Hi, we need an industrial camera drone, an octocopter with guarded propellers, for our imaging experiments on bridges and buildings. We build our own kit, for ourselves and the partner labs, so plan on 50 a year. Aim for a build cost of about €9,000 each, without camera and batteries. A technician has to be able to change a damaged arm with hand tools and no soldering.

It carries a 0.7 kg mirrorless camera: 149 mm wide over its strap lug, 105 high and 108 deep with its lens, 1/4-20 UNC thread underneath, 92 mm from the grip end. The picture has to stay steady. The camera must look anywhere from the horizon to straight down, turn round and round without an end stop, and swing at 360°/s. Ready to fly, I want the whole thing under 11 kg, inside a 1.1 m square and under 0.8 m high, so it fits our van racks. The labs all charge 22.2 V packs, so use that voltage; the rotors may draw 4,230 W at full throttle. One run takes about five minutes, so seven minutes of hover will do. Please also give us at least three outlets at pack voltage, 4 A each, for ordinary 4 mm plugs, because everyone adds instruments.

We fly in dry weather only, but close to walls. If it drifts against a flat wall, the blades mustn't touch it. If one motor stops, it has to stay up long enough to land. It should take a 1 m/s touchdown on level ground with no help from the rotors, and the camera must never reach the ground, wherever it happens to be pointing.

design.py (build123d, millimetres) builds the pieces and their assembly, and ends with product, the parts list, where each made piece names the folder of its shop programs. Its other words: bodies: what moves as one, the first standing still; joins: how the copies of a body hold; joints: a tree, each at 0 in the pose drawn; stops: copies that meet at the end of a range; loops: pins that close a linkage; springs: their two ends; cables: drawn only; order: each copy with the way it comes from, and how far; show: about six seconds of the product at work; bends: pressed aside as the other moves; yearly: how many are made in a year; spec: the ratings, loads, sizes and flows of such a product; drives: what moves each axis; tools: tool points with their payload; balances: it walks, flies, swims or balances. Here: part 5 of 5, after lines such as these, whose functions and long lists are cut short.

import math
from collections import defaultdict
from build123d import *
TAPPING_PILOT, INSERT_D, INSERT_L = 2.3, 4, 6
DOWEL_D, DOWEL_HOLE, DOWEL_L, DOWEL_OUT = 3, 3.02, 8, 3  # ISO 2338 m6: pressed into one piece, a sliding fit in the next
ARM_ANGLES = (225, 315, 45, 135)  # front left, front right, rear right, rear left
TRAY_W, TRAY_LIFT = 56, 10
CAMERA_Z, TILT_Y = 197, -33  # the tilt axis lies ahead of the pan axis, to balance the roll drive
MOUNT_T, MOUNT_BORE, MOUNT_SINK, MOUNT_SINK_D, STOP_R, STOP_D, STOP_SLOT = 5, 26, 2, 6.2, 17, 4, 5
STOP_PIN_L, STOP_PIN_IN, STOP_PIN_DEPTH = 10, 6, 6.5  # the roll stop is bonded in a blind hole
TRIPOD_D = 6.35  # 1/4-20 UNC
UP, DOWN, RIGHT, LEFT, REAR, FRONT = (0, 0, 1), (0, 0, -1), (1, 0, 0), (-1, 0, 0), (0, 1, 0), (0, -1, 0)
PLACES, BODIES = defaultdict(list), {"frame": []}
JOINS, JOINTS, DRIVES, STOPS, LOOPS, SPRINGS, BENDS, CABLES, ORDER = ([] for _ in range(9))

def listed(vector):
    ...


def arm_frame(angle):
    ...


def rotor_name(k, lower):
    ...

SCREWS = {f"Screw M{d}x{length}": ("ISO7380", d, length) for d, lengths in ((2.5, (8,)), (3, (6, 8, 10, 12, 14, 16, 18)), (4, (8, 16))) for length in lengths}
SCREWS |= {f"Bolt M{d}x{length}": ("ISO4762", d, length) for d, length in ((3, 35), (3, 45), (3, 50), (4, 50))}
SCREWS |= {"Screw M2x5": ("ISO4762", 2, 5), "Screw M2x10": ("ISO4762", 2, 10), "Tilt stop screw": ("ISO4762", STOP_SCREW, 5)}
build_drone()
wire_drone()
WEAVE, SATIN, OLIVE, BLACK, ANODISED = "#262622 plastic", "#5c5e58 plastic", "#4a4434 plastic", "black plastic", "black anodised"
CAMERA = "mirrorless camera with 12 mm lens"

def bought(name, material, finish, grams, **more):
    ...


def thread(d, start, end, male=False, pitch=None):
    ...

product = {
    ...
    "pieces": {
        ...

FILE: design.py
        "Camera lens": bought(CAMERA, "aluminium", ANODISED, 125),
        "Lens glass": bought(CAMERA, "glass", "#15181a paint", 5),
        "Camera screw": bought("knurled camera thumb screw 1/4-20 UNC x 8", "aluminium 7075", ANODISED, 5, threads=[thread(TRIPOD_D, (0, 0, 0), (0, 0, -8), True, 1.27)]),
        "Stop spacer": bought("steel round spacer M2.5 x 1.6, plain, outside 6", "steel", "steel", 0.3),
        **{name: {"bought": f"ISO2338 {d}x{length}"} for name, d, length in (("Dowel", DOWEL_D, DOWEL_L), ("Roll stop pin", STOP_D, STOP_PIN_L))},
        "Board spacer": bought("aluminium round spacer M3 x 6, plain, outside 6", "aluminium", "aluminium", 0.3),
        "Tray standoff": bought("aluminium round spacer M3 x 10, threaded, outside 6", "aluminium", "aluminium", 0.6, threads=[thread(3, (0, 0, 0), (0, 0, TRAY_LIFT))]),
        "Brass insert": {"bought": f"INSERT M3x{INSERT_L}"},
        "Tapping screw": {"bought": "TAPPING 2.9x9.5", "finish": "blackened steel"},
        "Lock nut M3": {"bought": "ISO10511 M3"},
        "Lock nut M4": {"bought": "ISO10511 M4"},
        "Lock nut M2.5": {"bought": "ISO10511 M2.5"},
        **{name: {"bought": f"{standard} M{d}x{length}", "finish": "steel" if name.startswith("Bolt") else "blackened steel"} for name, (standard, d, length) in SCREWS.items()},
    },
    "bodies": BODIES,
    "joins": JOINS,
    "joints": JOINTS,
    "stops": STOPS,
    "loops": LOOPS,
    "springs": SPRINGS,
    "bends": BENDS,
    "drives": DRIVES,
    "tools": [{"on": "Cradle-1", "at": [0, TILT_Y, CAMERA_Z], "payload_kg": 0.7}],
    "balances": True,
    # Rails: 22.2 V from two 6S packs, 100 A each through a 150 A fuse, 8 AWG leads and a QS8 plug at the bay's mouth to the power board;
    #   5 V 3 A from the power module; 12 V 3 A from the video regulator. The board's sockets and its 18 AWG leads are soldered on the
    #   bench, and each lead ends in a plug: nothing is soldered in the airframe.
    # Rotor motors (8): a 40 A speed controller each, fed by an XT60 plug and a 14 AWG pair through the arm (24 A at full throttle), three
    #   phase leads to the motor, and a signal lead from the flight computer. A comb at each end of the arm holds the leads off its edges and off
    #   the cross bolt, which is sleeved. No brakes or encoders: the controllers sense back-EMF.
    # Flight computer: 5 V lead from the power module (3 A blade fuse, XT30 plug); one lead each to the status lamp and the satellite antenna,
    #   and down the hanging harness to the receiver and the telemetry radio, whose whips hang behind the deck. All 5 V plugs are pinned alike.
    # Gimbal controller: 22.2 V pair (8.6 A at the drives' peak, 10 A blade fuse, XT30 plug) and CAN lead in the harness. Each gimbal motor has
    #   its driver and encoder on the board under its cover (4.4 A a phase and 1.5 A from the rail at rated torque, 6 A and 2.8 A at peak), on a
    #   lead of two 24 AWG power cores and a CAN pair that the controller fuses at 3 A. Pan's goes straight to its plug. The twelve-pole plug takes
    #   roll's, tilt's and the inertial sensor's (5 V and CAN) through the slip ring, two ways to each power core, and the hollow shafts.
    # Video: camera to converter by HDMI, 5 V from the inertial sensor; converter to transmitter by coaxial lead through the slip ring;
    # Rim sockets (4 pairs): 22.2 V, each with a 5 A blade fuse (32 V, breaks 1000 A) in a holder under the lid.
    # Stop: a flying machine has no button; the radio's disarm switch cuts all eight controllers, and the QS8 plugs isolate.
    "cables": CABLES,
    "order": ORDER,
    "show": [{"move": {**{rotor_name(k, lower): 720 * (n + 1) for k in range(4) for lower in (0, 1)}, **pose}, "seconds": 1.5, "steady": True}
             for n, pose in enumerate(({"pan": 60, "tilt": -30}, {"pan": -60, "tilt": -90, "roll": 20}, {"pan": -120, "tilt": -20, "roll": -20}, {"pan": 0, "tilt": 0, "roll": 0}))],
    "spec": {"grams": 9400,
             "volts": 22.2, "watts": 4230, "mates": [["Camera screw-1", "1/4-20"]],
             "loads": [{"on": "Arm tube-1", "newtons": 45, "way": UP, "at": listed(arm_frame(ARM_ANGLES[0]).position)}]},  # full thrust of one pair
}
